# Folding camera quadcopter for toy retail

**Who and why**
- A toy importer supplies a large retail chain and renegotiates its price every year.
- Its customers are beginners. They want a small quadcopter with a live camera that folds into a coat pocket.

**Volume and cost**
- 200,000 a year.
- Factory cost: US$7 or less for the craft with battery, without handset or box.

**Size and mass**
- Folded, propellers on: within 80 × 55 × 35 mm.
- Ready to fly: no more than 130 mm wide over the spinning propellers.
- 40 g or less.

**Flight**
- 6 minutes of hovering at 3.7 V nominal, drawing no more than 9 W.
- It must still climb when the battery is partly used.
- Used indoors and in calm, dry weather, 5 to 35 °C.

**Handling**
- Folds without tools, at least 500 times, and stays open in flight.
- The user changes battery and propellers by hand.
- Survives 20 N from a hand leaning on top while it stands on a table, 5 N forcing the end of a folding part past its travel, and a 15 N push when the battery goes home.
- A blocked propeller must not overheat anything (EN IEC 62115).

**Must work with**
- The importer's 2.4 GHz handset and phone app, with a 0.3 megapixel live picture.
- Its 5 V USB charging lead, which ends in two 0.8 mm pins at 2.0 mm pitch; charging happens outside the craft.

**The maker**
- A plastics moulder with a small electronics line.
- Its moulds do not fill walls under 0.8 mm, or tapered edges under 0.3 mm.
- Final assembly has no soldering stations.

**Design reasoning**

**Getting rotors into a pocket**

The folded size and the flight time pull against each other, so I start there. A rigid craft would need no hinges. Four rotors in two rows of two inside 80 × 55 mm can be at most 27 mm across, and ideal hovering power rises as the diameter falls. I expect the motors to take about 7.4 W with 42 mm propellers. With 27 mm ones that becomes 7.4 × 42/27 = 11.5 W before any electronics, over the 9 W limit. The arms must fold.

I hinge each arm on an upright axis at x ±18, y ±25 and put the rotor 18 mm out. Front arms swing back and rear arms forward, 93.5° each. The motor pods end up against the flanks, 14.2 mm apart between centres. Their bands are 9.6 mm across, so an arm much over 20 mm would make them collide. Open, the rotors stand 72 mm apart across the craft and 48 mm along it. Propellers of 42 mm leave 6 mm between front and rear discs, and the craft measures 114 × 90 mm over the blades.

Before folding, the user turns the blades roughly along the arms, so that neighbours end up side by side. Folded size is then about 72 × 47 × 30 mm.

**Lift, current and a cheap motor**

My mass estimate is 33 g. I size the rotors for 36 g, or 9 g each. I expect that at 26,000 rpm and 0.43 mN·m. A 14,000 rpm/V motor gives 60/(2π × 14,000) = 0.68 mN·m per ampere, so it needs 0.63 A plus friction, about 0.7 A. At full speed on a fresh cell, 33,000 rpm and 0.70 mN·m, it draws about 1.1 A.

Brushless motors would last longer, but each needs a three-phase driver. The US$7 decides for 6 × 14 mm coreless brushed motors, each with one MOSFET and the propeller pressed straight on its 0.8 mm shaft. There are no gears. Diagonal rotors turn alike, so the craft needs two hands of propeller.

Thrust goes with speed squared. At 3.7 V I expect 29,700 rpm, or 4 × 9 × (29.7/26)² = 47 g, enough to climb. Hovering should take 2.3 A from the cell: 8.5 W, and 230 mAh in six minutes. I choose a 280 mAh pouch, 17 mm wide to keep the body slim.

A blocked 1 ohm winding would draw about 3.4 A, and the motor plugs are rated for 2 A. The controller therefore holds each motor's mean current to 1.3 A and stops all four after 0.2 s at that limit.

A hung controller or a shorted MOSFET would let the 3.4 A flow on, so a cut-off transistor sits in the motors' common supply. It conducts only while the controller's main loop keeps pulsing its gate drive through a capacitor. A hang ends the pulses, and so does the stop after 0.2 s. At 10 milliohms it costs about 0.04 V at full throttle, or 1 g of thrust.

**A hinge that clicks and carries wires**

The arm must stay open against the motor's reaction, 1.3 × 0.68 = 0.9 mN·m at the current limit. A screw that clamps the joint would do it by friction, but plastic relaxes and the setting drifts. A steel ball and spring hold well, but add eight parts to each craft. I mould the spring into the hull instead: a finger 1.2 mm thick and 4 mm high, with a tooth 6.6 mm from its root. The tooth drops into one of two notches in the arm's ring.

Seated, the finger stays bent by 0.2 mm and pushes the ring against two lands on the hinge post, which removes the play. The tooth's tip is cut flat, 0.43 mm across, because a sharp one wouldn't fill. Riding out, the finger bends 0.4 mm. As a plain cantilever in ABS at 2.2 GPa that is about 5.3 N. On 35° flanks at 2.9 mm radius it gives 5.3 × 0.7 × 2.9 = 11 mN·m before friction. The strain is 1.5 × 1.2 × 0.4/6.6² = 1.7%, which is high for ABS, so I want it cycled.

The deck carries the upper hinge lugs, the hull the lower ones. One 1.7 mm screw down each post closes the hinge and also holds the deck.

The motor leads run through a groove in the arm, round the ring and into a loop between the lugs. The loop's radius stays above 1.5 mm. Ordinary 0.1 mm strands would strain 0.1/(2 × 1.5) = 3.3% at each fold, and 0.05 mm strands half that. I order the motors with 26-strand flex leads.

Each arm is split at z 17.5. The upper half holds the top of the motor. The lower half, the foot, covers the groove, shuts the motor in and serves as the leg. A ledge under the can takes the push when a propeller is pressed on.

**Stacking the body**

The battery slides in from the tail on rails. A belly door would need its own hinge and latch; here the case's own floor is the latch, a tongue with a barb and a finger tab. The plug on the case's front meets a header soldered under the flight board. Its push should go into the hull and not the solder, so the header's flange stands between two bulkheads in the hull, backed by buttresses.

Above the battery come the deck, the 0.8 mm FR4 flight board and the canopy. The camera sits in a nose insert with the Wi-Fi board upright behind it. Slots in the belly bring air past that board, and it leaves by the canopy's grille and lower edge.

**Moulds and assembly**

At 200,000 a year, moulds pay for every shaped plastic piece; only the insulating film and the foam pad are die cut. Structure is ABS with walls mostly 1.0 to 1.1 mm, drafted to release. Propellers are polypropylene, 0.8 mm thick in the middle and 0.3 mm at the edges, because the moulds fill no less. The lamp lens is clear polycarbonate. The hull needs two slides for its flank vents and seam; the deck parts on a flat plane.

Each arm is built first: motor from below, leads into the groove, foot, one screw. Camera and Wi-Fi board go into the hull, then the arms drop down their posts and the leads press into clips. Deck, hinge screws, board and plugs follow from above. All connections plug in, so final assembly needs no soldering. Lens and canopy go on, the canopy screwed from below. The battery slides in and the propellers are pressed on last. A user can pull a propeller off, and with the battery out, four screws open the canopy for service.

**Check against the brief**

- Volume: not shown. Every shaped plastic piece is moulded, which suits 200,000 a year, but cavities, cycle times and assembly hours have to be worked out.
- Cost of US$7: not costed; parts, moulds and labour must be priced before release. Brushed motors, moulded detents and shared hinge screws serve it.
- Folded size: met, about 72 × 47 × 30 mm against 80 × 55 × 35 mm.
- Span: met, 114 mm of the 130 mm allowed.
- Mass: met on the estimate, 33 g with a limit of 40 g; to be weighed.
- 6 minutes, 9 W: to be tested. The estimate is 8.5 W and uses 82% of the cell, so there is little reserve as it ages.
- Climb on a part-used battery: to be tested; 47 g of thrust against the 36 g that I size for.
- 500 folds: to be tested. The leads' bending and the finger's strain are the risks. If the finger tires, it must go to 1.0 mm, which strains 1.4% and still holds about 6 mN·m; if the leads break, they need finer strands.
- Staying open: met on the estimate, 11 against 0.9 mN·m, and still about 5 if creep took all of the finger's 0.2 mm preload.
- 20 N on top: to be tested. With the hand 6 mm ahead of the middle, each front foot takes 20 × 30/48/2 = 6.3 N, 18 mm from its hinge. The post alone would see about 27 MPa; canopy and lugs need a real load.
- 5 N on an arm: to be tested. The arm ends 22.8 mm from the axis. At the open stop the heel, 3.8 mm from the axis, presses with 5 × 22.8/3.8 = 30 N. Folded, the pod bears on the hull's flank.
- 15 N on the battery: to be tested. The hull's buttresses see about 6 MPa at their roots, but the 1.3 mm rib behind the plug in the battery case sees 15 × 3.7/2.7 = 21 MPa. The header can also move 0.1 mm before the bulkhead bears, which loads its solder; I have to work out that load, and close the gap with pips if the joints can't take it.
- Battery and propeller changes by hand: neither needs a tool; the pull at the plug and on the shaft is to be tested.
- Blocked propeller: to be tested; protection rests on the controller and the cut-off. Without the cut-off, only pulling the battery would end the 3.4 A after a hang or a shorted MOSFET. With it, that takes a second fault, in the cut-off itself. Blocked at low throttle, though, a motor can stay just under 1.3 A and never trip the stop, with 1.3² × 1 = 1.7 W in its winding if the current is smooth, and more if it pulses. The controller must learn to detect that, unless the motor's temperature proves harmless.
- Handset, app and picture: provided for by the 2.4 GHz radio and Wi-Fi camera; to be tested.
- Charging: to be tested; the battery comes out and its plug takes the lead's two pins. The battery has a protection board but no charger, so the lead must control the charge. An overcharged cell can catch fire: I have to measure whether the lead stops at 4.2 V, and if it doesn't, the battery needs a charging circuit of its own, at extra cost.
- Dry use, 5 to 35 °C: to be tested. The Wi-Fi board could reach about 70 °C standing still, so the controller switches it off after 90 s on the ground.
- Mould limits: missed in one small place, and the battery's weld is to be tried. Between the deck's front edge and each hole for the lens's pegs stand only 34.6 − 33.2 − 0.7 = 0.7 mm; pegs and holes must move back by 0.1 mm. The other drawn sizes keep to the limits. The foot's ring keeps 2.65 − 1.85 = 0.8 mm at its notches; deep enough for a sharp tooth, they would leave 0.7 mm. The arm's short spigot is 2.5 mm across, so (2.5 − 0.9)/2 = 0.8 mm stands round the screw's pilot, where 2.1 mm would leave 0.6 mm. The groove keeps 0.85 mm from the pilot. The hinge's tooth ends 0.43 mm across, and the ridge for the weld 0.63 − 2 × 0.23 × 0.7 = 0.31 mm. A ridge that ran to a point would melt sooner, but it wouldn't fill.
- No soldering in final assembly: met; motors, camera and battery plug in.

I accept three more compromises. No mechanical switch breaks the motor supply; that is left to the cut-off and to pulling the battery. The blades are thicker than the air would like. The user must also line up the blades before folding.

The model that follows has no charging circuit in the battery, and its lens pegs still stand 0.1 mm too far forward. The pegs hold up its release, and so do the charging lead and the motor blocked at low throttle until I have measured them.

design.py (build123d, millimetres) builds the pieces and their assembly, and ends with product, the parts list, where each made piece names the folder of its shop programs. Its other words: bodies: what moves as one, the first standing still; joins: how the copies of a body hold; joints: a tree, each at 0 in the pose drawn; after: joints that move first; holds_by: the pair that keeps a setting, or hand, or load; stops: copies that meet at the end of a range; followers: pushed along until they touch; cables: drawn only; order: each copy with the way it comes from, and how far; show: about six seconds of the product at work; set: formed after fitting; comes_out: pulls right out; limbs: a latch, tab or flap that bends as part of its piece; yearly: how many are made in a year; spec: the ratings, loads, sizes and flows of such a product; drives: what moves each axis; balances: it walks, flies, swims or balances. Part 1 of 2:

FILE: design.py
import math
from functools import cache

from build123d import *

# The nose points to +y, the battery leaves toward -y, and the four toes stand on z = 0.

ADD, CUT, KEEP = Mode.ADD, Mode.SUBTRACT, Mode.INTERSECT

# ---- Mouldings
WALL, THIN = 1.0, 0.9  # walls; ribs and lips
DRAFT, RIB_DRAFT = 1.0, 0.6
GAP, LEAD = 0.1, 0.3  # between mouldings; lead-in chamfers
PIP_D, BITE = 0.6, 0.04  # pips that crush on assembly and leave no play; how far they stand into their mate

# ---- Axes
HINGE_X, HINGE_Y = 18, 25
ARM_LENGTH, ARM_SWEEP, FOLD = 18, 3, 93.5
CORNERS = {"front right": (1, 1), "front left": (-1, 1), "rear left": (-1, -1), "rear right": (1, -1)}
HAND_A, HAND_B = ("front right", "rear left"), ("front left", "rear right")  # A turns anticlockwise from above, B clockwise
BLADES_AT = {"front right": 116, "front left": 75, "rear left": 35, "rear right": 9}
BLADES_PARKED = 18  # from the body's length, with the arms folded

# ---- Levels
BELLY, SEAM, DECK_TOP, CURB_TOP = 6.2, 20.8, 21.8, 22.4
LUG_Z, ARM_LOW, ARM_SEAM, ARM_TOP = 15.3, 16.4, 17.5, 20.7

# ---- Canopy. Rows: y, height of the crown, x of the inner crease, x and z of the outer crease, x of the skirt
CANOPY_ROWS = [
    (-36, 23.3, 6.0, 10.2, 22.5, 11.3), (-30, 25.2, 6.2, 10.6, 24.0, 12.0), (-24, 26.3, 6.3, 10.8, 24.8, 12.3),
    (-18, 26.9, 6.4, 11.0, 25.2, 12.5), (-12, 27.3, 6.4, 11.1, 25.5, 12.6), (-6, 27.7, 6.5, 11.2, 25.8, 12.7),
    (0, 28.0, 6.5, 11.3, 26.1, 12.8), (6, 28.2, 6.6, 11.3, 26.3, 12.8), (12, 28.2, 6.6, 11.2, 26.3, 12.8),
    (18, 28.1, 6.7, 11.0, 26.3, 12.7), (24, 27.9, 6.8, 10.7, 26.2, 12.5), (30, 27.4, 6.8, 10.2, 25.9, 11.9),
    (36, 26.6, 6.6, 9.2, 25.4, 10.6),
]
CROWN, SKIRT_Z, CANOPY_WALL = 0.25, 21, 1.1  # camber of the top panel; height at which the skirt's width is given; wall
SHOULDER_BLEND = 2.0  # rounds the outer crease
TAIL_Y, HULL_TAIL, NOSE_Y, HULL_NOSE = -35.5, -32, 35.8, 34.6
WAIST = [(-8, 23.3), (-3, 24.9), (5, 24.9), (13, 22.5)]  # y, z of the arch in the skirt, where the pods fold in
CANOPY_EDGE = [(-40, DECK_TOP + GAP), (-33, DECK_TOP + GAP), (HULL_TAIL, 22.6), (-23, 23.3), *WAIST, (40, CURB_TOP + GAP)]
NOTCH_HALF, NOTCH_Y = 4.5, -31.7
TRIM_X, NOSE_BOW, TAIL_HALF, TAIL_CORNER = 14, 2.6, 9.6, 3.4  # how far nose and tail have fallen back at x = TRIM_X
GRILLE_DISH = 0.25
GRILLE_Y, GRILLE_OVAL, GRILLE_PITCH, GRILLE_SLOT, GRILLE_LENGTHS = -26.4, (5.0, 4.0), 1.8, 0.7, (2.8, 5.0, 5.8, 5.0, 2.8)
BUTTON_Y, BUTTON_R, BUTTON_NECK, BUTTON_ROOT, BUTTON_SLIT = -7.5, 2.3, 3.4, -15.5, 1.0
BUTTON_PIN, BUTTON_GAP, BUTTON_PUSH = 1.6, 0.3, 3.2  # its pin, the pin's gap over the switch, degrees that it gives
FRONT_SCREW, REAR_SCREW, FRONT_PILOT, REAR_PILOT = (6.5, 29.7), (7, -24.5), 4, 3  # places and depths
BOSS_D, PILOT_D, CLEAR_D, WELL_D = 3.0, 1.1, 1.6, 3.0  # for 1.4 thread-forming screws
SMALL_PILOT, SMALL_CLEAR = 0.9, 1.4  # for the 1.2 screws of tail, board and feet
CANOPY_PILOTS = ((FRONT_SCREW, PILOT_D, FRONT_PILOT), (REAR_SCREW, SMALL_PILOT, REAR_PILOT))

# ---- Hull. Rows: y, half width at the seam, height of the belly
HULL_HALF, CHIN_Y = 11.2, 31
HULL_ROWS = [(HULL_TAIL, HULL_HALF, 8.2), (-19, HULL_HALF, BELLY), (13.2, HULL_HALF, BELLY), (15, 11.7, BELLY), (CHIN_Y, 11.1, BELLY), (33.3, 10.3, 6.8), (HULL_NOSE, 8.8, 7.8)]
BILGE_R = 1.6
VENTS, VENT_Y, VENT_PITCH, VENT_Z, VENT_SIZE, VENT_SLANT = 3, -6, 3, 19.9, (2.8, 0.9), 35
FLANK_SEAM_DROP, FLANK_SEAM = 6.8, (0.4, 0.15)  # the seam that repeats the canopy's arch lower down; its width and depth
AIR_ROWS, AIR_SIZE = ((21.4, (-7, -3, -1, 1, 3, 7)), (27.6, (-3, -1, 1, 3))), (5, 1)  # y and x of the slots in the belly, either side of the Wi-Fi board
POST_D, POST_TOP, HINGE_PILOT, HINGE_CLEAR = 3.5, 21.1, 1.3, 1.9  # for 1.7 thread-forming screws
PAD, SHOULDER_X = 0.15, 10.8  # how far the shoulder's face stands off the flank; where the lugs begin
UPPER_LUG_R, UPPER_GUSSET, LOWER_LUG_R, LOWER_GUSSET, LUG_FLAT = 3.9, 9.0, 3.2, 6.4, 2.3
GUSSET_ANGLE, COLLAR_D = 58, 5.4  # where the gusset leaves the lug's round end; the collar under the screw's head
RING_R, RING_BORE = 3.1, 3.7  # post and bore have the same draft
LAND_D, LAND_ANGLES, PIP_R = 1.1, (45, 135), 2.35  # the two lands of the post, on which the finger seats the ring; the circle of the upper lug's pips
FINGER_Y, FINGER_T, FINGER_TIP, FINGER_Z = 3.15, 1.2, 1.0, (16.6, 20.6)  # detent spring, from the hinge's axis
NOTCH_DEPTH, TOOTH_SIDE, TOOTH_FLANK, TOOTH_BLUNT, TOOTH_RAMP = 0.35, 1.15, 35, 0.15, 1.0  # the flanks' length and angle, the flat tip, the lead-in on top
PRELOAD, FINGER_LIFT = 0.2, 3.8  # the finger is drawn free: seated, the notch holds it this far out; degrees that it gives in all
HEEL_GAP = 0.03  # lets the tooth seat on both flanks before the heel meets the finger's end
CLIP_Y, CLIP_SLIT, LEAD_NOTCH, LEAD_SILL = (21, 22), 0.9, (18.2, 20.8), 19.8  # the clip that grips the motor's leads, and their way into the hull
RAIL_X, RAIL_TOP = 4.4, 9.6
CATCH_Y, CATCH_HALF = -30.7, 2.0
BULKHEAD_Y, BULKHEAD_TOP, BUTTRESS_X, BUTTRESS_TOE = 15.2, 16.5, 4.9, 22.8
WIFI_Y, WIFI_LOW, WIFI_SIZE, GUIDE_X, GUIDE_TOP = 24, 8, (19, 0.8, 11.5), 8.4, 15
INSERT_HALF, INSERT_LOW, INSERT_LAP, CAMERA_Z, BARREL_D, SENSOR_W = 5, 10, 1.2, 15, 5, 6

# ---- Deck and flight board, all
WINDOW_X, WINDOW_Y, BAY, CAMERA_SLOT, SKID_X = 8.4, 15.6, (4.8, 9.8, 21.8), (8.1, 26.2), 3.6  # a bay: from x, to x, to y; the slot: to x, to y
BOARD_Z, BOARD_T, STRINGER_TOP, REST_YS = 22.6, 0.8, 23.8, (-13.5, BUTTON_Y, -BUTTON_Y, 13.5)
BOARD_X, BOARD_Y, NECK_X, BOARD_TAIL, BOARD_NOSE, BOARD_R = 8.9, 15.8, 4.6, -26.5, 31.8, 1
BOARD_SCREW_YS, PEG_Y, PEG_D = (29.7, -18.5), -22.4, 1.1
SOCKET_AT, CAMERA_SOCKET_Y, SUPPLY_Y, SUPPLY_HOLE = (5.9, 12.6), 24.9, 20.2, 1.0
AERIAL_AT, BAROMETER_AT, LAMP_AT = (-2.8, -22.4), (6, -2.8), (2.7, 30.8)
FOAM_SIZE, FOAM_R, FOAM_TOP = (3, 3.5, 2.5), 0.5, 26.2
SWITCH_SIZE, SWITCH_HIGH, SWITCH_TRAVEL = (3, 2.5, 1.2), 1.6, 0.15
FILM_SIZE, FILM_Y, FILM_T, FILM_R = (19.6, 31), -0.8, 0.2, 1
LENS_HALF, LENS_Y, LENS_TOP, LENS_PEG, LENS_PEG_D = 4.5, (32.0, 35.3), 24.7, (2.6, 33.2), 1.2

# ---- Battery
CASE_LOW, CASE_FLOOR, CASE_SEAM, CASE_HALF, CASE_NOSE, CASE_WALL = 9.7, 10.8, 18.5, 9.8, 15, 1.1
CASE_TAIL, CASE_CORNER, CASE_PLAY = TAIL_Y + 2, 0.8, 0.2  # the play above the welded lid
DIRECTOR_W, DIRECTOR_H, DIRECTOR_ANGLE, MELT = 0.63, 0.23, 70, 0.1  # the ridge on the tray's rim at which the ultrasonic weld starts; the layer that it melts into
CAP_PLAN = [(9.2, TAIL_Y), (9.5, -35.2), (10.0, -35.4), (11.0, -34.6), (10.9, -34.1), (11.3, -33.7), (11.3, HULL_TAIL - GAP)]
GRIP_HALF, GRIP_PROUD, GRIP_Z = 4.2, 0.6, (17.5, 22.6)
TONGUE_HALF, TAB_LOW, TAB_T = 2.9, 7, 1.2
TONGUE_ROOT, TONGUE_SLIT, TONGUE_LIFT, BARB, BARB_LAND, BARB_RAMP = -20.5, 0.8, 5.8, 0.8, 0.5, 2
CELL_SIZE, CELL_Y = (17, 30, 7), -20.8  # 701730 pouch, with 0.7 for its tape and to swell
PLUG_Z, PLUG_SIZE, HEADER_SIZE, PIN_PITCH, PIN_D = 14.5, (4.8, 6.8, 3.4), (6.2, 6, 4.8), 2.0, 0.8  # 2.0 mm battery connector with two solid round pins

# ---- Arm, foot, motor, propeller
BEAM_ROWS = [(0, 2), (7, 2), (10, 2.75), (16, 2.75)]  # x, half width
FOOT_SCREW_X, SPIGOT_D, SPIGOT_DEEP, FOOT_PAD_W, FOOT_PILOT_TOP = 11.2, 2.5, 0.4, 3.4, 19.9  # the screw that closes the arm, from below
CHANNEL_W, CHANNEL_TOP, CHANNEL_X, WAY_W = 1.5, 19, (6.5, 9), 0.6
WAY = [(14.7, 0), (12.2, -1.6), (10.1, -1.6), (8.1, -0.3), (4.9, -0.3)]  # plan of the leads' groove, from the keel past the screw
WRAP_R, WRAP_ANGLES, GUARD_R, GUARD_END = 3.05, (-57, -150), 4.3, -75  # it goes on round the ring, at first behind a guard
POD_R, POD_TOP, CROWN_SLOT, CROWN_LOW, CROWN_BORE = 4.2, 24.9, 2.4, 23.2, 4.4
BAND_R, BAND_TOP = 4.8, 19.6  # stops a guard's ring, and meets the flank when the arm is folded
FOOT_R = 4.1
FOOT_SHOULDER, TOE_R, TOE_TOP = 5.6, 1.0, 2.4
FOOT_SLOT, FOOT_SLOT_TOP, FOOT_SLOT_IN, FOOT_SLOT_ANGLE = 2.0, 12.7, 1.7, 50
KEEL_OUT, KEEL_IN, KEEL_W, KEEL_LOW = 4.75, 3.7, 1.4, 7.6  # way of the motor leads; it stands proud to keep its wall
MOTOR_D, MOTOR_LENGTH, MOTOR_TOP, SHAFT_D, SHAFT_TOP = 6, 14, 24, 0.8, 28.8  # 614 coreless motor
MOTOR_SEAT, SEAT_LEDGE, SEAT_SPARE = 6.1, 0.45, 0.2  # the can is shut in between crown and ledge, with room for a long one
CRUSH_BORE, CRUSH_D, CRUSH_LENGTH = 5.9, 0.6, 2.4  # ribs that centre the can; their bore is this or up to 0.05 less
HUB_BORE = 0.78  # on a ground core pin, 0.005 either way
HUB_R, HUB_LOW, HUB_TOP, BLADE_Z = 1.65, 24.9, 30, 27.7
BLADE_CAMBER = 0.06  # as a share of the chord: the back is arched, the face slightly hollow
BLADE_T, BLADE_LAND = 0.8, 0.3  # the least that fills, in the middle and at both edges
# Rows: radius, half width seen from above, blade angle
BLADE_ROWS = [(0.9, 1.0, 24), (3, 1.25, 30), (6, 1.95, 29), (9, 2.45, 26), (12, 2.6, 23), (15, 2.45, 20), (17.5, 2.0, 18), (19.5, 1.35, 17), (20.5, 0.8, 16), (21, 0.3, 16)]

# ---- Motor and supply, all
MOTOR_KV, MOTOR_OHMS, MOTOR_RPM = 14000, 1.0, 33000  # rpm a volt; the winding; the highest speed under the propeller, on a full cell
CELL_VOLTS, CURRENT_LIMIT = 3.7, 1.3  # the mean current that the controller allows each motor

# ---- Leads, all
LEAD_D, SUPPLY_D = 0.5, 0.9  # AWG 30 and AWG 24, in 0.1 and 0.15 of FEP
LEAD_STRANDS, STRAND_D = 26, 0.05  # the motors' leads bend back and forth at each fold, so their AWG 30 is a fine-stranded flex wire
LEAD_BEND, LEAD_Z = 1.8, 18.25
LOOP_ANGLE, LOOP_APEX = -128, (13.8, 24.1, 18.9)  # where the hinge's loop leaves the ring, and its apex, with the arm open
SOCKET_PITCH, PLUG_TAIL = 1.2, 2.6
# The sockets' pins from pin 1 on, and the colours of their leads
MOTOR_PINS = {"CCW": {"plus": "white", "minus": "black"}, "CW": {"plus": "red", "minus": "blue"}}
CAMERA_PINS = {"VCAM": "red", "GND": "black", "TX": "yellow", "RX": "white"}

FLANK = (HULL_HALF - 1.5 * WALL, HULL_HALF + 2 * WALL)  # clear of the side wall, inside and outside
MOTOR_LOW = MOTOR_TOP - MOTOR_LENGTH
BOARD_TOP = BOARD_Z + BOARD_T
PLUG_LEVEL = BOARD_TOP + 0.8
CASE_TOP, MOULDED_RIM = CASE_SEAM + WALL, CASE_SEAM - MELT
PLUG_Y = CASE_NOSE - 3
HEADER_Y = BULKHEAD_Y + GAP
INSERT_BACK = HULL_NOSE - 2 * WALL - 2 * GAP
WIFI_TOP = WIFI_LOW + WIFI_SIZE[2]
FOOT_PAD_Z = ARM_LOW - SPIGOT_DEEP


# ---- Features that the pieces share

def slope(degrees):
    return math.tan(math.radians(degrees))


def both_sides(points):
    """A closed outline from its right half."""
    return [*points, *((-x, y) for x, y in reversed(points) if x)]


def outline(points, plane=Plane.XY):
    """A polygon that faces the way of its plane."""
    turn = sum(a[0] * b[1] - b[0] * a[1] for a, b in zip(points, [*points[1:], points[0]]))
    with BuildSketch(plane) as sketch:
        Polygon(*(points if turn > 0 else points[::-1]), align=None)
    return sketch.sketch


def rise(points, z0, z1, draft=0.0, mode=ADD):
    """An outline drawn at z0 and carried up or down to z1, narrowing by the draft."""
    with BuildPart() as prism:
        extrude(outline(points), amount=abs(z1 - z0), taper=draft)
    add(Pos(0, 0, z0) * (prism.part if z1 > z0 else prism.part.mirror(Plane.XY)), mode=mode)


def rib(x0, x1, y0, y1, z0, z1, draft=0.0, mode=ADD):
    rise([(x0, y0), (x1, y0), (x1, y1), (x0, y1)], z0, z1, draft, mode)


def across(points, half, mode=ADD):
    """A (y, z) outline carried from x = -half to half."""
    extrude(outline(points, Plane.YZ), amount=half, both=True, mode=mode)


def turned(points, x=0.0, y=0.0, mode=ADD):
    """An (r, z) outline turned about the upright through x, y."""
    revolve(outline(points, Plane((x, y, 0), (1, 0, 0), (0, -1, 0))), Axis((x, y, 0), (0, 0, 1)), mode=mode)


def boss(x, y, d, z0, z1, draft=0.0, tip=0.0, mode=ADD):
    """A round boss or pin, d across at z0, with a chamfer at z1."""
    r, way = d / 2 - abs(z1 - z0) * slope(draft), math.copysign(1, z1 - z0)
    turned([(0, z0), (d / 2, z0), *([(r, z1 - way * tip), (r - tip, z1)] if tip else [(r, z1)]), (0, z1)], x, y, mode)


def bore(x, y, d, z0, z1, lead=0.0, draft=0.0):
    """A hole, d across halfway from its mouth at z0 to z1."""
    way, flare = math.copysign(1, z1 - z0), abs(z1 - z0) / 2 * slope(draft)
    mouth = [(d / 2 + lead, z0), (d / 2 + flare, z0 + way * lead)] if lead else [(d / 2 + flare, z0)]
    turned([(0, z0), *mouth, (d / 2 - flare, z1), (0, z1)], x, y, CUT)


def polar(r, degrees, x=0.0, y=0.0):
    return x + r * math.cos(math.radians(degrees)), y + r * math.sin(math.radians(degrees))


def at_corners(shape):
    """A front right feature and its three mirror images."""
    left = shape.mirror(Plane.YZ)
    return [shape, left, shape.mirror(Plane.XZ), left.mirror(Plane.XZ)]


def lug_outline(r, gusset, edge):
    """Plan of the front right hinge lug: round at the hinge, its gusset on the folding side, its other side at edge."""
    with BuildSketch() as plan:
        with BuildLine():
            round_end = CenterArc((HINGE_X, HINGE_Y), r, -GUSSET_ANGLE, GUSSET_ANGLE + math.degrees(math.asin(edge / r)))
            Polyline(round_end @ 1, (SHOULDER_X, HINGE_Y + edge), (SHOULDER_X, HINGE_Y - gusset), round_end @ 0)
        make_face()
    return plan.sketch


# ---- Canopy

@cache
def canopy_loft(inset):
    """The canopy's skin, or a surface that far inside it."""
    sections = []
    for k, (y, top, x1, x2, z2, x3) in enumerate(CANOPY_ROWS):
        a, b = CANOPY_ROWS[max(k - 1, 0)], CANOPY_ROWS[min(k + 1, len(CANOPY_ROWS) - 1)]
        drop = inset * math.hypot(1, (b[1] - a[1]) / (b[0] - a[0]))
        inner, outer, skirt = (x1 - 0.2 * inset, top - CROWN - drop), (x2 - 0.8 * inset, z2 - 0.75 * drop), (x3 - 1.1 * inset, SKIRT_Z)
        with BuildSketch(Plane.XZ.offset(-y)) as section:
            with BuildLine():
                ThreePointArc((-inner[0], inner[1]), (0, top - drop), inner)
                Polyline(*both_sides([inner, outer, skirt]))
            make_face()
            fillet(section.vertices().group_by(Axis.Y)[1], SHOULDER_BLEND - inset)
        sections.append(section.sketch)
    with BuildPart() as skin:
        loft(sections)
    return skin.part


@cache
def canopy_body(inset):
    """The loft, trimmed to the bowed nose and the notched tail."""
    with BuildPart() as body:
        for z in (SKIRT_Z + 0.2, 30):
            back = inset + (z - SKIRT_Z) * slope(2 * DRAFT)
            tail, nose, notch = TAIL_Y - GAP + back, NOSE_Y - back, NOTCH_HALF + back
            with BuildSketch(Plane.XY.offset(z)):
                with BuildLine():
                    bow = ThreePointArc((TRIM_X, nose - NOSE_BOW), (0, nose), (-TRIM_X, nose - NOSE_BOW))
                    Polyline(*both_sides([tuple(bow @ 1)[:2], (-TRIM_X, tail + TAIL_CORNER + 0.3 * back), (0.3 * back - TAIL_HALF, tail), (-notch, tail), (-notch, NOTCH_Y + back)]))
                make_face()
        loft(ruled=True)
        add(canopy_loft(inset), mode=KEEP)
    return body.part


def under_canopy(mode):
    """All that lies below the canopy's edge."""
    across([*CANOPY_EDGE, (40, 0), (-40, 0)], 40, mode)


def make_canopy():
    with BuildPart() as dish:
        with BuildSketch(Plane.XY.offset(SEAM)):
            with Locations((0, GRILLE_Y)):
                Ellipse(*GRILLE_OVAL)
        extrude(amount=10)
        add(canopy_loft(GRILLE_DISH), mode=CUT)
    with BuildPart() as backing:  # keeps the wall under the dish
        with BuildSketch(Plane.XY.offset(SEAM)):
            with Locations((0, GRILLE_Y + 0.4)):
                Ellipse(GRILLE_OVAL[0] + 0.2, GRILLE_OVAL[1] + 0.6)
        extrude(amount=10)
        add(canopy_loft(CANOPY_WALL + GRILLE_DISH), mode=CUT)
    with BuildPart() as room:
        add(canopy_body(CANOPY_WALL))
        add(backing.part, mode=CUT)
    with BuildPart() as posts:
        for side in (1, -1):
            for x, y in (FRONT_SCREW, REAR_SCREW):
                boss(side * x, y, BOSS_D, DECK_TOP, 30, -DRAFT)
        boss(0, BUTTON_Y, BUTTON_PIN, BOARD_TOP + SWITCH_HIGH + BUTTON_GAP, 30, -DRAFT)
        with Locations((*BAROMETER_AT, FOAM_TOP)):  # land for the foam that bears on the barometer
            Box(*FOAM_SIZE, align=(Align.CENTER, Align.CENTER, Align.MIN))
        add(canopy_loft(WALL / 2), mode=KEEP)
    with BuildPart() as canopy:
        add(canopy_body(0))
        add(room.part, mode=CUT)
        under_canopy(CUT)
        add(dish.part, mode=CUT)
        with BuildSketch(Plane.XY.offset(SEAM)):
            for k, length in enumerate(GRILLE_LENGTHS, start=-2):
                with Locations((k * GRILLE_PITCH, GRILLE_Y)):
                    SlotOverall(length, GRILLE_SLOT, rotation=90)
        extrude(amount=10, mode=CUT)
        with BuildSketch(Plane.XY.offset(SEAM)):  # the keyhole slit frees the button
            for grow, mode in ((BUTTON_SLIT, ADD), (0, CUT)):
                with Locations((0, BUTTON_Y)):
                    Circle(BUTTON_R + grow, mode=mode)
                    Rectangle(BUTTON_NECK + 2 * grow, BUTTON_Y - BUTTON_ROOT, align=(Align.CENTER, Align.MAX), mode=mode)
        extrude(amount=10, mode=CUT)
        rib(-LENS_HALF - GAP, LENS_HALF + GAP, LENS_Y[0], 40, SEAM, LENS_TOP + 1.5 * GAP, mode=CUT)
        add(posts.part)
        for side in (1, -1):
            for (x, y), d, deep in CANOPY_PILOTS:
                bore(side * x, y, d, DECK_TOP, DECK_TOP + deep, LEAD)
    return canopy.part


# ---- Hull

@cache
def hull_body(inset):
    """The hull's skin, or a surface that far inside it, which runs out through the open tail."""
    rows = [(HULL_TAIL - 4, *HULL_ROWS[0][1:])] * bool(inset) + HULL_ROWS
    sections = []
    for y, half, belly in rows:
        nose = max(0, (y - CHIN_Y) / (HULL_NOSE - CHIN_Y))
        half, belly, lean = half - inset * (1 - 0.4 * (nose == 1)), belly + inset, slope(DRAFT) * (nose > 0)
        with BuildSketch(Plane((0, y - inset * nose - lean * SEAM, 0), (1, 0, 0), (0, -1, lean))) as section:
            with BuildLine():
                Polyline(*both_sides([(half + (26 - SEAM) * slope(DRAFT), 26), (half - (SEAM - belly) * slope(DRAFT), belly)]), close=True)
            make_face()
            fillet(section.vertices().sort_by(Axis.Y)[:2], BILGE_R - inset)
        sections.append(section.sketch)
    with BuildPart() as body:
        loft(sections, ruled=True)
    return body.part


def over_hull(mode):
    """All that lies above the hull's rim and its two cheeks."""
    cheek = [(y, z - GAP) for y, z in WAIST]
    across([(-60, SEAM), (cheek[0][0] - GAP, SEAM), *cheek, (cheek[-1][0] + GAP, SEAM), (60, SEAM), (60, 50), (-60, 50)], 50, mode)


def flank_x(y):
    """The hull's half width at its rim."""
    (y0, x0, _), (y1, x1, _) = next(pair for pair in zip(HULL_ROWS, HULL_ROWS[1:]) if y <= pair[1][0])
    return x0 + (x1 - x0) * (y - y0) / (y1 - y0)


def pad_x(y):
    """The face of a shoulder."""
    return flank_x(y) + PAD


def v_outline(degrees, depth, x=0.0, y=0.0, blunt=0.0):
    """The V of the detent, pointing at the hinge's axis from that direction."""
    tip = polar(RING_R - depth, degrees, x, y)
    near = blunt / math.sin(math.radians(TOOTH_FLANK))
    left, right = ([polar(far, degrees + side * (90 - TOOTH_FLANK), *tip) for far in (near, TOOTH_SIDE)] for side in (1, -1))
    return [*left, *reversed(right)] if blunt else [*left, right[1]]


def shoulder(end):
    """Lower lug, post, detent finger and lead clip, built at the front right. end: 1 for the nose, -1 for the tail."""
    finger, middle, tooth_tip = HINGE_Y + FINGER_Y, sum(FINGER_Z) / 2, HINGE_Y + RING_R - NOTCH_DEPTH - PRELOAD
    with BuildPart() as tooth:
        rise(v_outline(90, NOTCH_DEPTH + PRELOAD, HINGE_X, HINGE_Y, TOOTH_BLUNT), ARM_SEAM + GAP, FINGER_Z[1])
        across([(tooth_tip, FINGER_Z[1] - TOOTH_RAMP), (finger, FINGER_Z[1]), (tooth_tip, FINGER_Z[1])], 2 * HINGE_X, CUT)
    with BuildPart() as part:
        extrude(Pos(0, 0, LUG_Z) * lug_outline(LOWER_LUG_R, LOWER_GUSSET, LUG_FLAT), amount=ARM_LOW - LUG_Z, taper=DRAFT)
        for ends, widest in (((-LOWER_GUSSET, LUG_FLAT + GAP), LUG_Z + GAP), ((LUG_FLAT + GAP, FINGER_Y + FINGER_T), middle)):
            faces = [(HINGE_Y + y, pad_x(end * (HINGE_Y + y))) for y in ends]
            loft([outline([(SHOULDER_X, LUG_Z), (x - GAP, LUG_Z), (x, widest), (x - GAP, SEAM), (SHOULDER_X, SEAM)], Plane.XZ.offset(-y)) for y, x in faces], ruled=True)
        for z in FINGER_Z:
            rib(SHOULDER_X, HINGE_X + FINGER_TIP, finger, finger + FINGER_T, middle, z, RIB_DRAFT)
        add(tooth.part)
        boss(HINGE_X, HINGE_Y, POST_D, ARM_LOW, POST_TOP, RIB_DRAFT, LEAD)
        for angle in LAND_ANGLES:
            boss(*polar((RING_BORE - LAND_D) / 2, angle, HINGE_X, HINGE_Y), LAND_D, ARM_LOW, ARM_TOP, RIB_DRAFT, LEAD)
        bore(HINGE_X, HINGE_Y, HINGE_PILOT, POST_TOP, ARM_LOW, LEAD, RIB_DRAFT)
        # The clip: a jaw on a block, which squeezes the pair of leads 0.1 against the shoulder
        jaw = pad_x(end * CLIP_Y[1]) - GAP + CLIP_SLIT
        rib(SHOULDER_X, jaw + THIN, *CLIP_Y, ARM_LOW, LEAD_SILL, RIB_DRAFT)
        tip = [(jaw, LEAD_SILL), (jaw + THIN - GAP, LEAD_SILL), (jaw + THIN - GAP, ARM_TOP), (jaw + LEAD, ARM_TOP), (jaw, ARM_TOP - LEAD)]
        extrude(outline(tip, Plane.XZ.offset(GAP / 2 - CLIP_Y[1])), amount=CLIP_Y[1] - CLIP_Y[0] - GAP)
    return part.part if end > 0 else part.part.mirror(Plane.XZ)


def vents(x0, x1):
    """The slanted slots in a flank, as bars from x0 to x1."""
    with BuildPart() as bars:
        with BuildSketch(Plane.YZ.offset(x0)):
            with Locations(*[(VENT_Y + k * VENT_PITCH, VENT_Z) for k in range(VENTS)]):
                SlotOverall(*VENT_SIZE, rotation=VENT_SLANT)
        extrude(amount=x1 - x0)
    return bars.part


def flank_seam():
    """The groove in the right flank, which leans with its draft."""
    wide, deep = FLANK_SEAM
    arch = [(y, z - FLANK_SEAM_DROP - SEAM + side * wide / 2) for side, points in ((1, WAIST), (-1, WAIST[::-1])) for y, z in points]
    with BuildPart() as groove:
        extrude(outline(arch, Plane((HULL_HALF - deep, 0, SEAM), (0, 1, 0), (1, 0, -slope(DRAFT)))), amount=2 * deep, dir=(1, 0, 0))
    return groove.part


def screw_wells(mode):
    for side in (1, -1):
        boss(side * FRONT_SCREW[0], FRONT_SCREW[1], WELL_D, SEAM - WALL, BELLY - 1, -RIB_DRAFT, mode=mode)


def insert_notch(mode):
    rib(-INSERT_HALF - 0.2, INSERT_HALF + 0.2, INSERT_BACK + 0.3, 40, SEAM + 1, INSERT_LOW, RIB_DRAFT, mode)


def make_hull():
    floor, header_half, backing = BELLY + WALL / 2, HEADER_SIZE[0] / 2 + GAP, BULKHEAD_Y + 2 * WALL + 2 * GAP
    with BuildPart() as inside:
        for side in (1, -1):
            rib(side * (RAIL_X - THIN / 2), side * (RAIL_X + THIN / 2), HULL_TAIL + 0.5, BULKHEAD_Y + 0.5, floor, RAIL_TOP)
            # The Wi-Fi board stands clear of the belly, and touches only with its cool ends
            for y in (WIFI_Y - GAP - WALL, WIFI_Y + WIFI_SIZE[1] + GAP):
                rib(side * GUIDE_X, side * (HULL_HALF + WALL), y, y + WALL, floor, GUIDE_TOP, RIB_DRAFT)
            for x, top in ((GUIDE_X + GAP, WIFI_LOW), (WIFI_SIZE[0] / 2 + GAP, WIFI_LOW + 2 * WALL)):
                rib(side * x, side * (HULL_HALF + WALL), WIFI_Y - WALL / 2, WIFI_Y + WIFI_SIZE[1] + WALL / 2, floor, top, RIB_DRAFT)
            boss(side * FRONT_SCREW[0], FRONT_SCREW[1], WELL_D + 2 * WALL + 0.2, floor, SEAM, RIB_DRAFT)  # also backs the nose insert
        rib(-RAIL_X, RAIL_X, HULL_TAIL, CATCH_Y, floor, RAIL_TOP)
        # The header's flange stands between two bulkheads; buttresses tie them together and take the push of the plug
        for y in (BULKHEAD_Y, backing):
            rib(-HULL_HALF - WALL, HULL_HALF + WALL, y, y + WALL, floor, BULKHEAD_TOP, RIB_DRAFT)
        for side in (1, -1):
            loft([outline([(side * BUTTRESS_X + k * half, y) for k, y in ((-1, BULKHEAD_Y + WALL / 2), (1, BULKHEAD_Y + WALL / 2), (1, toe), (-1, toe))], Plane.XY.offset(z))
                  for half, toe, z in ((WALL / 2 + GAP / 2, BUTTRESS_TOE, floor), (THIN / 2, backing + WALL, BULKHEAD_TOP))], ruled=True)
        rib(-header_half - 0.1, header_half + 0.1, BULKHEAD_Y - 1, BULKHEAD_Y + 5, SEAM, PLUG_Z - HEADER_SIZE[2] / 2 - GAP, RIB_DRAFT, CUT)
        rib(-header_half - LEAD, header_half + LEAD, BULKHEAD_Y - 1, BULKHEAD_Y + 5, BULKHEAD_TOP, BULKHEAD_TOP - WALL, 20, CUT)
        add(hull_body(WALL / 2), mode=KEEP)
    with BuildPart() as hull:
        add(hull_body(0))
        add(hull_body(WALL), mode=CUT)
        over_hull(CUT)
        add(inside.part)
        for right in (shoulder(1), shoulder(-1)):
            add([right, right.mirror(Plane.YZ)])
        for sx, sy in CORNERS.values():  # the leads bend round the notch's slanted cheek
            inner, outer = flank_x(sy * LEAD_NOTCH[1]) - WALL - GAP, flank_x(sy * LEAD_NOTCH[1]) + LEAD
            notch = [(inner, LEAD_NOTCH[0]), (outer + LEAD, LEAD_NOTCH[0]), (outer + LEAD, LEAD_NOTCH[1]), (outer - LEAD, LEAD_NOTCH[1]), (inner + WALL / 2, LEAD_NOTCH[1] - 0.8), (inner, LEAD_NOTCH[1] - 1)]
            rise([(sx * x, sy * y) for x, y in notch], SEAM, LEAD_SILL, DRAFT, CUT)
        add([vents(*FLANK), vents(-FLANK[1], -FLANK[0])], mode=CUT)
        add([flank_seam(), flank_seam().mirror(Plane.YZ)], mode=CUT)
        screw_wells(CUT)
        for side in (1, -1):
            bore(side * FRONT_SCREW[0], FRONT_SCREW[1], CLEAR_D, SEAM - WALL, SEAM)
            bore(side * REAR_SCREW[0], REAR_SCREW[1], WELL_D + 0.2, BELLY, RAIL_TOP)
        rib(-CATCH_HALF - 0.3, CATCH_HALF + 0.3, CATCH_Y, CATCH_Y + 3, BELLY, RAIL_TOP, mode=CUT)
        insert_notch(CUT)
        with BuildSketch(Plane.XY.offset(BELLY)):  # air comes in here, rises past the Wi-Fi board and through the deck, and leaves by the canopy's grille and skirt
            with Locations(*[(x, y) for y, row in AIR_ROWS for x in row]):
                SlotOverall(*AIR_SIZE, rotation=90)
        extrude(amount=WALL, mode=CUT)
    return hull.part


# ---- Deck

def make_deck():
    edge = [(half, y) for y, half, _ in HULL_ROWS]
    edge[0] = (edge[0][0], NOTCH_Y)
    waist = (WAIST[0][0] - 2 * GAP, WAIST[-1][0] + 2 * GAP)
    inboard = HULL_HALF - WALL - GAP
    with BuildPart() as deck:
        rise(both_sides(edge), SEAM, CURB_TOP)
        rise(both_sides([(inboard + GAP, -40), *((x - WALL, y - WALL * (y > CHIN_Y) * 0.8) for x, y in edge[2:])]), DECK_TOP, CURB_TOP, mode=CUT)
        rib(-LENS_HALF - GAP, LENS_HALF + GAP, LENS_Y[0], 40, DECK_TOP, CURB_TOP, mode=CUT)
        for side in (1, -1):
            rib(side * (BOARD_X + 1.5 * GAP), side * (inboard + 2 * GAP), -WINDOW_Y, WINDOW_Y, DECK_TOP, STRINGER_TOP, RIB_DRAFT)  # stiffens the strip beside the window
            rib(side * inboard, side * FLANK[1], *waist, SEAM, STRINGER_TOP, mode=CUT)
        with BuildPart(mode=Mode.PRIVATE) as lug:
            extrude(Pos(0, 0, SEAM) * lug_outline(UPPER_LUG_R, UPPER_GUSSET, UPPER_LUG_R), amount=WALL, dir=(0, 0, 1))
            boss(HINGE_X, HINGE_Y, COLLAR_D, DECK_TOP, POST_TOP + WALL, tip=0.2)
            for angle in (90, 210, 330):  # the screw draws these pips onto the ring, which takes up its end play
                boss(*polar(PIP_R, angle, HINGE_X, HINGE_Y), PIP_D, SEAM, ARM_TOP - BITE, tip=GAP)
            bore(HINGE_X, HINGE_Y, POST_D + GAP, SEAM, POST_TOP)
            bore(HINGE_X, HINGE_Y, HINGE_CLEAR, SEAM, POST_TOP + WALL)
        add(at_corners(lug.part))
        # The window for the board's underside. Each motor's plug stands up in a bay; the front bays run together, for the battery header
        bay = [(BAY[1], BAY[2]), (BAY[1], WINDOW_Y + 1.5), (WINDOW_X, WINDOW_Y)]
        rise(both_sides([*bay, *((x, -y) for x, y in reversed(bay)), (BAY[0], -BAY[2]), (BAY[0], -WINDOW_Y)]), SEAM, DECK_TOP, mode=CUT)
        rib(BAY[0], CAMERA_SLOT[0], BAY[2], CAMERA_SLOT[1], SEAM, DECK_TOP, mode=CUT)  # camera leads
        for y in BOARD_SCREW_YS:
            boss(0, y, BOSS_D, DECK_TOP, BOARD_Z)
            boss(0, y, BOSS_D, SEAM, CASE_TOP + CASE_PLAY, DRAFT, LEAD)
            bore(0, y, SMALL_PILOT, BOARD_Z, CASE_TOP + CASE_PLAY, LEAD)
        rib(-NECK_X + WALL, NECK_X - WALL, BAY[2] + GAP, BAY[2] + WALL, DECK_TOP, BOARD_Z)  # backs the board at the camera's socket
        boss(0, PEG_Y, PEG_D + WALL, DECK_TOP, BOARD_Z)
        boss(0, PEG_Y, PEG_D, BOARD_Z, BOARD_TOP + 0.4, tip=LEAD)
        for side in (1, -1):
            for y in REST_YS:
                rib(side * WINDOW_X, side * (WINDOW_X + WALL), y - 1, y + 1, DECK_TOP, BOARD_Z)
            rib(side * GUIDE_X, side * (GUIDE_X + THIN), WIFI_Y - WALL / 2, WIFI_Y + WIFI_SIZE[1] + WALL / 2, SEAM, WIFI_TOP - BITE)  # pins the Wi-Fi board in its slots
            rib(side * SKID_X, side * (SKID_X + THIN), NOTCH_Y, -WINDOW_Y - 2, SEAM, CASE_TOP + CASE_PLAY)  # holds the battery down on its rails
            boss(side * REAR_SCREW[0], REAR_SCREW[1], BOSS_D + 2 * THIN, DECK_TOP, CURB_TOP)
            bore(side * REAR_SCREW[0], REAR_SCREW[1], BOSS_D + 2 * GAP, CURB_TOP, DECK_TOP, 0.2)
            for (x, y), d in ((FRONT_SCREW, CLEAR_D), (REAR_SCREW, SMALL_CLEAR)):
                bore(side * x, y, d, SEAM, DECK_TOP)
            bore(side * LENS_PEG[0], LENS_PEG[1], LENS_PEG_D + 2 * GAP, DECK_TOP, SEAM)
    return deck.part


# ---- Nose, all

def make_nose_insert():
    """Built face up: z runs toward the nose, y up from the lens's axis."""
    low, high, face = INSERT_LOW - CAMERA_Z, SEAM - CAMERA_Z - 1.5 * GAP, HULL_NOSE - INSERT_BACK
    pocket, key, pip_x = INSERT_HALF - GAP - THIN, SENSOR_W / 2, INSERT_HALF + INSERT_LAP - PIP_D / 2 - GAP
    with BuildPart() as insert:
        rib(-INSERT_HALF - INSERT_LAP, INSERT_HALF + INSERT_LAP, low - INSERT_LAP, high, 0, WALL)
        rib(-INSERT_HALF + GAP, INSERT_HALF - GAP, low, high, WALL, face, DRAFT)
        rib(-pocket, pocket, low + THIN, high - THIN, 0, face - WALL, DRAFT, CUT)
        turned([(0, face), (BARREL_D / 2 + 1.6, face), (BARREL_D / 2 + 1.0, face + 1.2), (0, face + 1.2)])
        bore(0, 0, BARREL_D + 2 * GAP, face - WALL, face + 1.2, LEAD)
        for side in (1, -1):
            for y in (-key + THIN, key - THIN):  # keys that hold the camera's square block level
                cheek = [(key, face - WALL), (key, LEAD), (key + LEAD, 0), (pocket + GAP, 0), (pocket + GAP, face - WALL)]
                extrude(outline([(side * x, z) for x, z in cheek], Plane.XZ.offset(-y)), amount=THIN / 2, both=True)
            for y in (low + WALL, high - WALL):  # pips wedge the flange between the hull's nose and its screw wells, and the body between the notch's cheeks
                below = SEAM - CAMERA_Z - y
                well = WELL_D / 2 + WALL + GAP - (CAMERA_Z + y - BELLY - WALL / 2) * slope(RIB_DRAFT)
                boss(side * pip_x, y, PIP_D, WALL, face - WALL - below * slope(DRAFT) + BITE, tip=GAP / 2)
                boss(side * pip_x, y, PIP_D, 0, FRONT_SCREW[1] + math.sqrt(well ** 2 - (FRONT_SCREW[0] - pip_x - PIP_D / 2 + GAP) ** 2) - INSERT_BACK - BITE, tip=GAP)
                boss(side * (INSERT_HALF + 0.2 - (below + 1) * slope(RIB_DRAFT) + BITE - PIP_D / 2), y, PIP_D, WALL, face - LEAD, tip=GAP)
            boss(side * (pocket - WALL), SEAM - CAMERA_Z + BITE - PIP_D / 2, PIP_D, 0, face - LEAD, tip=GAP)  # the deck bears on these
    return insert.part


def make_lamp_lens():
    with BuildPart() as lens:
        with BuildSketch(Plane.XY.offset(DECK_TOP)):
            with BuildLine():
                ThreePointArc((LENS_HALF, LENS_Y[1] - 0.3), (0, LENS_Y[1]), (-LENS_HALF, LENS_Y[1] - 0.3))
                Polyline(*both_sides([(-LENS_HALF, LENS_Y[1] - 0.3), (-LENS_HALF, LENS_Y[0])]))
            make_face()
        extrude(amount=LENS_TOP - DECK_TOP, taper=DRAFT)
        for side in (1, -1):
            boss(side * LENS_PEG[0], LENS_PEG[1], LENS_PEG_D, DECK_TOP, SEAM, tip=0.2)
    return lens.part


# ---- Battery

def case_plan(tail):
    return both_sides([(CASE_HALF, tail), (CASE_HALF, CASE_NOSE - CASE_CORNER), (CASE_HALF - CASE_CORNER, CASE_NOSE)])


def make_battery_tray():
    floor, inner, plug_half = CASE_FLOOR, CASE_HALF - CASE_WALL, PLUG_SIZE[0] / 2 + 1.5 * GAP
    with BuildPart() as tray:
        rise(case_plan(CASE_TAIL), CASE_SEAM, CASE_LOW, RIB_DRAFT)
        chamfer(tray.edges().group_by(Axis.Z)[0], LEAD)
        rise(both_sides([(inner, CASE_TAIL + CASE_WALL), (inner, CASE_NOSE - 1.5), (inner - 0.4, CASE_NOSE - CASE_WALL)]), CASE_SEAM, floor, RIB_DRAFT, CUT)
        rib(-plug_half - 2 * CASE_WALL, plug_half + 2 * CASE_WALL, PLUG_Y - 0.5, PLUG_Y + 0.8, floor, PLUG_Z + 1, RIB_DRAFT)  # backs the plug's flange
        rib(-plug_half, plug_half, PLUG_Y - 1, CASE_NOSE + 1, CASE_SEAM, PLUG_Z - PLUG_SIZE[2] / 2, RIB_DRAFT, CUT)
        # The latch: a tongue in the floor, with a barb and the tab under the tail
        rib(-TONGUE_HALF - TONGUE_SLIT - 0.1, TONGUE_HALF + TONGUE_SLIT + 0.1, TAIL_Y - 1, TONGUE_ROOT, CASE_SEAM + 0.5, CASE_LOW, RIB_DRAFT, CUT)
        root, barb, tab = TONGUE_ROOT + 0.5, CATCH_Y + GAP, TAIL_Y + GAP
        across([(root, CASE_LOW), (tab + TAB_T + GAP, CASE_LOW), (tab + TAB_T, TAB_LOW), (tab, TAB_LOW), (TAIL_Y, floor), (root, floor)], TONGUE_HALF)
        across([(barb, CASE_LOW), (barb, CASE_LOW - BARB), (barb + BARB_LAND, CASE_LOW - BARB), (barb + BARB_LAND + BARB_RAMP, CASE_LOW)], CATCH_HALF)
    return tray.part


def moulded_tray():
    """The tray before its lid is welded on: an energy director runs along the middle of the rim, from the tongue's slit to the plug's notch, and melts flat."""
    edges = []
    for inset in ((CASE_WALL - DIRECTOR_W) / 2, (CASE_WALL + DIRECTOR_W) / 2):
        side, tail, nose, corner = CASE_HALF - inset, CASE_TAIL + inset, CASE_NOSE - inset, CASE_CORNER - inset / 2
        edges.append([(TONGUE_HALF + TONGUE_SLIT + WALL, tail), (side, tail), (side, nose - corner), (side - corner, nose), (PLUG_SIZE[0] / 2 + WALL, nose)])
    welded = make_battery_tray()
    with BuildPart() as tray:
        add(welded)
        split(bisect_by=Plane.XY.offset(MOULDED_RIM), keep=Keep.BOTTOM)
        for side in (1, -1):
            rise([(side * x, y) for x, y in (*edges[0], *reversed(edges[1]))], MOULDED_RIM, MOULDED_RIM + DIRECTOR_H, DIRECTOR_ANGLE / 2)
    return tray.part


def grip_pocket(mode):
    rib(-GRIP_HALF + THIN, GRIP_HALF - THIN, TAIL_Y + 1.4, HULL_TAIL - 1.1, CASE_SEAM - 1, GRIP_Z[1] - WALL, DRAFT, mode)


def make_battery_lid():
    cap_top, inner = DECK_TOP - CASE_PLAY, CASE_HALF - CASE_WALL - GAP
    hollow = both_sides([(CASE_HALF + 0.15, HULL_TAIL + 1), (CASE_HALF + 0.15, CASE_TAIL), (CASE_HALF - 0.7, TAIL_Y + 1.25)])
    with BuildPart() as lid:
        rise(both_sides(CAP_PLAN), cap_top, CASE_LOW, RIB_DRAFT)
        rib(-GRIP_HALF, GRIP_HALF, TAIL_Y - GRIP_PROUD, TAIL_Y + 0.5, cap_top, GRIP_Z[0], DRAFT)
        rise(hollow, CASE_LOW, CASE_SEAM, RIB_DRAFT, CUT)
        rise(hollow, cap_top, CASE_TOP, RIB_DRAFT, CUT)
        rise(case_plan(HULL_TAIL - 1), CASE_SEAM, CASE_TOP)
        across([(TAIL_Y + 0.5, CASE_TOP), (TAIL_Y + 0.5, cap_top), (TAIL_Y - GRIP_PROUD, cap_top), (TAIL_Y + 0.6, GRIP_Z[1]), (HULL_TAIL - GAP, GRIP_Z[1]), (HULL_TAIL, CASE_TOP)], GRIP_HALF)
        grip_pocket(CUT)
        rib(-TONGUE_HALF - 0.2, TONGUE_HALF + 0.2, TAIL_Y - 1, CASE_TAIL, CASE_LOW, CASE_LOW + 2.7, mode=CUT)  # its top stops the tongue before it is overbent
        for side in (1, -1):  # lips that locate the lid for welding
            for y0, y1 in ((HULL_TAIL + 0.1, CELL_Y - 2), (CELL_Y + CELL_SIZE[1] + 1, CASE_NOSE - CASE_WALL - 0.6)):
                rib(side * (inner - THIN), side * inner, y0, y1, CASE_SEAM, CASE_SEAM - 1, 3 * DRAFT)
        rib(-PLUG_SIZE[0] / 2, PLUG_SIZE[0] / 2, CASE_NOSE - WALL, CASE_NOSE, CASE_SEAM, PLUG_Z + PLUG_SIZE[2] / 2)
    return lid.part


# ---- Arm, foot and propeller. Arm and foot are built about the hinge's axis, the pod along +x.

def crown_slots(mode):
    for half_x, half_y in ((CROWN_SLOT / 2, POD_R + 0.5), (POD_R + 0.5, CROWN_SLOT / 2)):
        rib(ARM_LENGTH - half_x, ARM_LENGTH + half_x, -half_y, half_y, CROWN_LOW, POD_TOP + 1, mode=mode)


def crush_ribs(angles, z0, z1):
    """Ribs in the motor's seat, from its blind end at z0 to their lead-in at z1."""
    for angle in angles:
        boss(*polar((CRUSH_BORE + CRUSH_D) / 2, angle, ARM_LENGTH), CRUSH_D, z0, z1, tip=0.2)


@cache
def lead_groove():
    """The middle of the leads' groove in arm A, seen from above."""
    with BuildLine() as line:
        FilletPolyline(*WAY, polar(WRAP_R, WRAP_ANGLES[0]), radius=2.5)
        CenterArc((0, 0), WRAP_R, WRAP_ANGLES[0], WRAP_ANGLES[1] - WRAP_ANGLES[0])
    return line.wire()


def ring_bore(z0, z1):
    """The part of the hinge's drafted bore from z0 up to z1."""
    bore(0, 0, RING_BORE - (z0 + z1 - 2 * ARM_LOW) * slope(RIB_DRAFT), z0, z1, LEAD, RIB_DRAFT)


def arm_ways(mode):
    """The leads' groove, the room in which they bend over from the keel, and the beam's hollow."""
    way = CHANNEL_W / 2
    with BuildSketch(Plane.XY.offset(ARM_SEAM)) as plan:
        add(Face(lead_groove().offset_2d(WAY_W / 2)))
    extrude(plan.sketch, amount=CHANNEL_TOP - ARM_SEAM, dir=(0, 0, 1), mode=mode)
    rise([(ARM_LENGTH - 2, way), (FOOT_SCREW_X + 2.2, way), (FOOT_SCREW_X + 0.9, WAY[1][1]), (FOOT_SCREW_X + 2.2, WAY[1][1]), (ARM_LENGTH - 2, -way)], ARM_SEAM, CHANNEL_TOP, mode=mode)
    rib(*CHANNEL_X, -way, way, ARM_SEAM, CHANNEL_TOP, mode=mode)


def make_arm_a():
    """Folds toward its -y: front right and rear left."""
    top_r, step, stop = POD_R - (POD_TOP - ARM_SEAM) * slope(DRAFT), ARM_TOP - 0.6, FINGER_TIP + HEEL_GAP
    with BuildPart() as arm:
        loft([outline(both_sides([(half, ARM_SEAM), (half - 0.04, ARM_TOP - 0.5), (half - 0.5, ARM_TOP)]), Plane.YZ.offset(x)) for x, half in BEAM_ROWS], ruled=True)
        boss(0, 0, 2 * RING_R, ARM_SEAM, ARM_TOP)
        heel = [(stop, 2), (stop, FINGER_Y + PRELOAD + THIN), (stop + THIN, FINGER_Y + PRELOAD + THIN), (4.8, 1.6), (3, 1)]
        rise([polar(math.hypot(x, y), math.degrees(math.atan2(y, x)) + ARM_SWEEP) for x, y in heel], ARM_SEAM, step)
        with BuildSketch(Plane.XY.offset(ARM_SEAM)):  # the guard covers the leads and braces the beam's root
            with BuildLine():
                rim = CenterArc((0, 0), GUARD_R, GUARD_END, WRAP_ANGLES[0] - GUARD_END)
                Polyline(rim @ 1, (5, 0.3 - BEAM_ROWS[0][1]), (0, 0), rim @ 0)
            make_face()
        extrude(amount=step - ARM_SEAM, dir=(0, 0, 1))
        turned([(0, ARM_SEAM), (BAND_R, ARM_SEAM), (BAND_R - GAP, BAND_TOP), (POD_R - GAP / 2, ARM_TOP - 0.2),
                (top_r, POD_TOP - 1.2), (top_r - 0.25, POD_TOP - 0.5), (top_r - 0.8, POD_TOP), (0, POD_TOP)], ARM_LENGTH)
        bore(ARM_LENGTH, 0, MOTOR_SEAT, ARM_SEAM, MOTOR_TOP, LEAD, RIB_DRAFT)
        crush_ribs(range(45, 360, 90), MOTOR_TOP, MOTOR_TOP - CRUSH_LENGTH)
        bore(ARM_LENGTH, 0, CROWN_BORE, MOTOR_TOP, POD_TOP)
        crown_slots(CUT)
        ring_bore(ARM_SEAM, ARM_TOP)
        for turn in (0, FOLD):
            rise(v_outline(90 + ARM_SWEEP + turn, NOTCH_DEPTH), ARM_SEAM, ARM_TOP, mode=CUT)
        arm_ways(CUT)
        boss(FOOT_SCREW_X, 0, SPIGOT_D, ARM_SEAM, ARM_SEAM - SPIGOT_DEEP, tip=GAP)  # clocks the foot
        bore(FOOT_SCREW_X, 0, SMALL_PILOT, ARM_SEAM - SPIGOT_DEEP, FOOT_PILOT_TOP, 0.15)
    return arm.part


def make_arm_b():
    """Folds toward its +y: front left and rear right."""
    other = make_arm_a()
    with BuildPart() as arm:
        add(mirror(other, Plane.XZ, mode=Mode.PRIVATE))
    return arm.part


def foot_slots(mode, hand=1):
    """Two opposed slots, the outer one toward the nose. hand: 1 for a right foot, -1 for a left one."""
    for turn in (0, 180):
        angle = hand * FOOT_SLOT_ANGLE + turn
        corners = [polar(side * FOOT_SLOT / 2, angle + 90, *polar(r, angle, ARM_LENGTH)) for r, side in ((FOOT_SLOT_IN, 1), (FOOT_SLOT_IN, -1), (BAND_R + 1, -1), (BAND_R + 1, 1))]
        rise(corners, 1, FOOT_SLOT_TOP, RIB_DRAFT, mode)


def keel_way(mode):
    """The way of the leads, from under the motor up into the beam."""
    rib(ARM_LENGTH - KEEL_IN, ARM_LENGTH - 1, -KEEL_W / 2, KEEL_W / 2, ARM_SEAM, KEEL_LOW, RIB_DRAFT, mode)
    rib(ARM_LENGTH - KEEL_IN - 0.6, ARM_LENGTH - 1, -KEEL_W / 2 - 0.5, KEEL_W / 2 + 0.5, ARM_SEAM, ARM_SEAM - 1.2, 30, mode)  # a funnel gathers them as the foot goes on

def make_foot_right():
    seat, low_r, ledge = MOTOR_SEAT / 2, FOOT_R - (ARM_SEAM - FOOT_SHOULDER) * slope(RIB_DRAFT), MOTOR_LOW - SEAT_SPARE
    with BuildPart() as foot:
        turned([(0, 0), (0.55, 0), (TOE_R - GAP, 0.45), (TOE_R, TOE_TOP - 0.4), (1.9, TOE_TOP + 0.5), (low_r - 0.5, FOOT_SHOULDER - 0.7), (low_r, FOOT_SHOULDER),
                (FOOT_R, ARM_LOW - 0.2), (BAND_R - 2 * GAP, ARM_LOW + 0.2), (BAND_R - GAP / 2, ARM_SEAM), (0, ARM_SEAM)], ARM_LENGTH)
        keel = [(ARM_LENGTH - KEEL_OUT, 1.3), (ARM_LENGTH - 2.4, 2.9), (ARM_LENGTH - 2.4, -2.9), (ARM_LENGTH - KEEL_OUT, -1.3)]
        rise(keel, ARM_LOW + GAP, FOOT_SHOULDER + 0.2, RIB_DRAFT)
        turned([(FOOT_R - GAP, FOOT_SHOULDER), (KEEL_OUT + 1, FOOT_SHOULDER), (KEEL_OUT + 1, KEEL_LOW + 0.7)], ARM_LENGTH, mode=CUT)
        rise([*BEAM_ROWS, *((x, -half) for x, half in reversed(BEAM_ROWS))], ARM_SEAM, ARM_LOW, DRAFT)
        boss(0, 0, 2 * RING_R - GAP, ARM_SEAM, ARM_LOW, DRAFT, 0.2)
        ring_bore(ARM_LOW, ARM_SEAM)
        for side in (1, -1):  # it passes the free tooth on its way down the post, at the front or the rear
            rise(v_outline(side * (90 + ARM_SWEEP), NOTCH_DEPTH + PRELOAD + GAP, blunt=TOOTH_BLUNT + GAP / 2), ARM_LOW, ARM_SEAM, mode=CUT)
        # The screw's pad runs into the keel; the arm's spigot sits in its socket
        with BuildSketch(Plane.XY.offset(FOOT_PAD_Z)):
            with Locations((FOOT_SCREW_X + 2, 0)):
                SlotCenterToCenter(4, FOOT_PAD_W)
        extrude(amount=SPIGOT_DEEP)
        bore(FOOT_SCREW_X, 0, SPIGOT_D + GAP, ARM_SEAM, ARM_SEAM - SPIGOT_DEEP, 0.15)
        bore(FOOT_SCREW_X, 0, SMALL_CLEAR, FOOT_PAD_Z, ARM_SEAM)
        close = MOTOR_D / 2 + 0.02
        # A drafted lead-in, the can's straight seat, the ledge that backs it when a propeller is pressed on, and the hollow cone
        turned([(0, ARM_SEAM), (seat + LEAD, ARM_SEAM), (seat + GAP / 2, ARM_SEAM - LEAD), (seat, FOOT_SLOT_TOP + GAP), (close, FOOT_SLOT_TOP), (close, ledge),
                (seat - SEAT_LEDGE - GAP, ledge), (seat - SEAT_LEDGE - 2 * GAP, FOOT_SHOULDER), (TOE_R, TOE_TOP + 1.2), (0, TOE_TOP + 1.2)], ARM_LENGTH, mode=CUT)
        crush_ribs([FOOT_SLOT_ANGLE + turn for turn in (70, 105, 250, 285)], ledge, MOTOR_LOW + CRUSH_LENGTH)
        keel_way(CUT)
        foot_slots(CUT)
    return foot.part


def make_foot_left():
    other = make_foot_right()
    with BuildPart() as foot:
        add(mirror(other, Plane.XZ, mode=Mode.PRIVATE))
    return foot.part


def blade_camber(half, angle):
    """How far the middle of a section stands above its chord, measured upright."""
    return BLADE_CAMBER * 2 * half / math.cos(math.radians(angle)) ** 2


def blade():
    """Along +x, for a propeller that turns anticlockwise: a cambered section that tapers to both edges."""
    sections = []
    for r, half, angle in BLADE_ROWS:
        lift, land, camber = half * slope(angle), BLADE_LAND / 2, blade_camber(half, angle)
        belly = (BLADE_T / 2 / math.cos(math.radians(angle)) - land) * min(half / 1.2, 1)
        with BuildSketch(Plane((r, 0, BLADE_Z), (0, 1, 0), (1, 0, 0))) as section:
            with BuildLine():
                top = ThreePointArc((-half, land - lift), (0, land + belly + camber), (half, land + lift))
                under = ThreePointArc((half, lift - land), (0, camber - land - belly), (-half, -lift - land))
                Line(top @ 1, under @ 0)
                Line(under @ 1, top @ 0)
            make_face()
        sections.append(section.sketch)
    with BuildPart() as part:
        loft(sections)
    return part.part


def make_propeller_ccw():
    one = blade()
    with BuildPart() as propeller:
        with BuildSketch(Plane.XZ):
            with BuildLine():
                Polyline((HUB_R - GAP, HUB_TOP - 1), (HUB_R, BLADE_Z), (HUB_R - GAP, HUB_LOW), (0, HUB_LOW), (0, HUB_TOP), (0.6, HUB_TOP))
                RadiusArc((0.6, HUB_TOP), (HUB_R - GAP, HUB_TOP - 1), 1.1)
            make_face()
        revolve(axis=Axis.Z)
        with PolarLocations(0, 2):
            add(one)
        bore(0, 0, HUB_BORE, HUB_LOW, SHAFT_TOP + GAP, LEAD)
    return propeller.part


def make_propeller_cw():
    other = make_propeller_ccw()
    with BuildPart() as propeller:
        add(mirror(other, Plane.XZ, mode=Mode.PRIVATE))
    return propeller.part


# ---- Flight board and die-cut pieces, all

BOARD_PLAN = both_sides([(NECK_X, BOARD_TAIL), (NECK_X, -BOARD_Y), (BOARD_X, -BOARD_Y), (BOARD_X, BOARD_Y), (NECK_X, BOARD_Y), (NECK_X, BOARD_NOSE)])
BOARD_HOLES = [*((0, y, SMALL_CLEAR) for y in BOARD_SCREW_YS), (0, PEG_Y, PEG_D + 2 * GAP)]
SUPPLY_PINS = {"VBAT": (PIN_PITCH / 2, SUPPLY_Y), "GND": (-PIN_PITCH / 2, SUPPLY_Y)}


def make_flight_board():
    with BuildPart() as board:
        with BuildSketch() as plan:
            Polygon(*BOARD_PLAN, align=None)
            fillet(plan.vertices(), BOARD_R)
            for x, y, d in BOARD_HOLES:
                with Locations((x, y)):
                    Circle(d / 2, mode=CUT)
            with Locations(*SUPPLY_PINS.values()):
                Circle(SUPPLY_HOLE / 2, mode=CUT)
        extrude(amount=BOARD_T)
    return board.part


def make_film():
    with BuildPart() as film:
        with BuildSketch():
            RectangleRounded(*FILM_SIZE, FILM_R)
        extrude(amount=FILM_T)
    return film.part


def make_foam_pad():
    with BuildPart() as pad:
        with BuildSketch():
            RectangleRounded(*FOAM_SIZE[:2], FOAM_R)
        extrude(amount=FOAM_SIZE[2])
    return pad.part
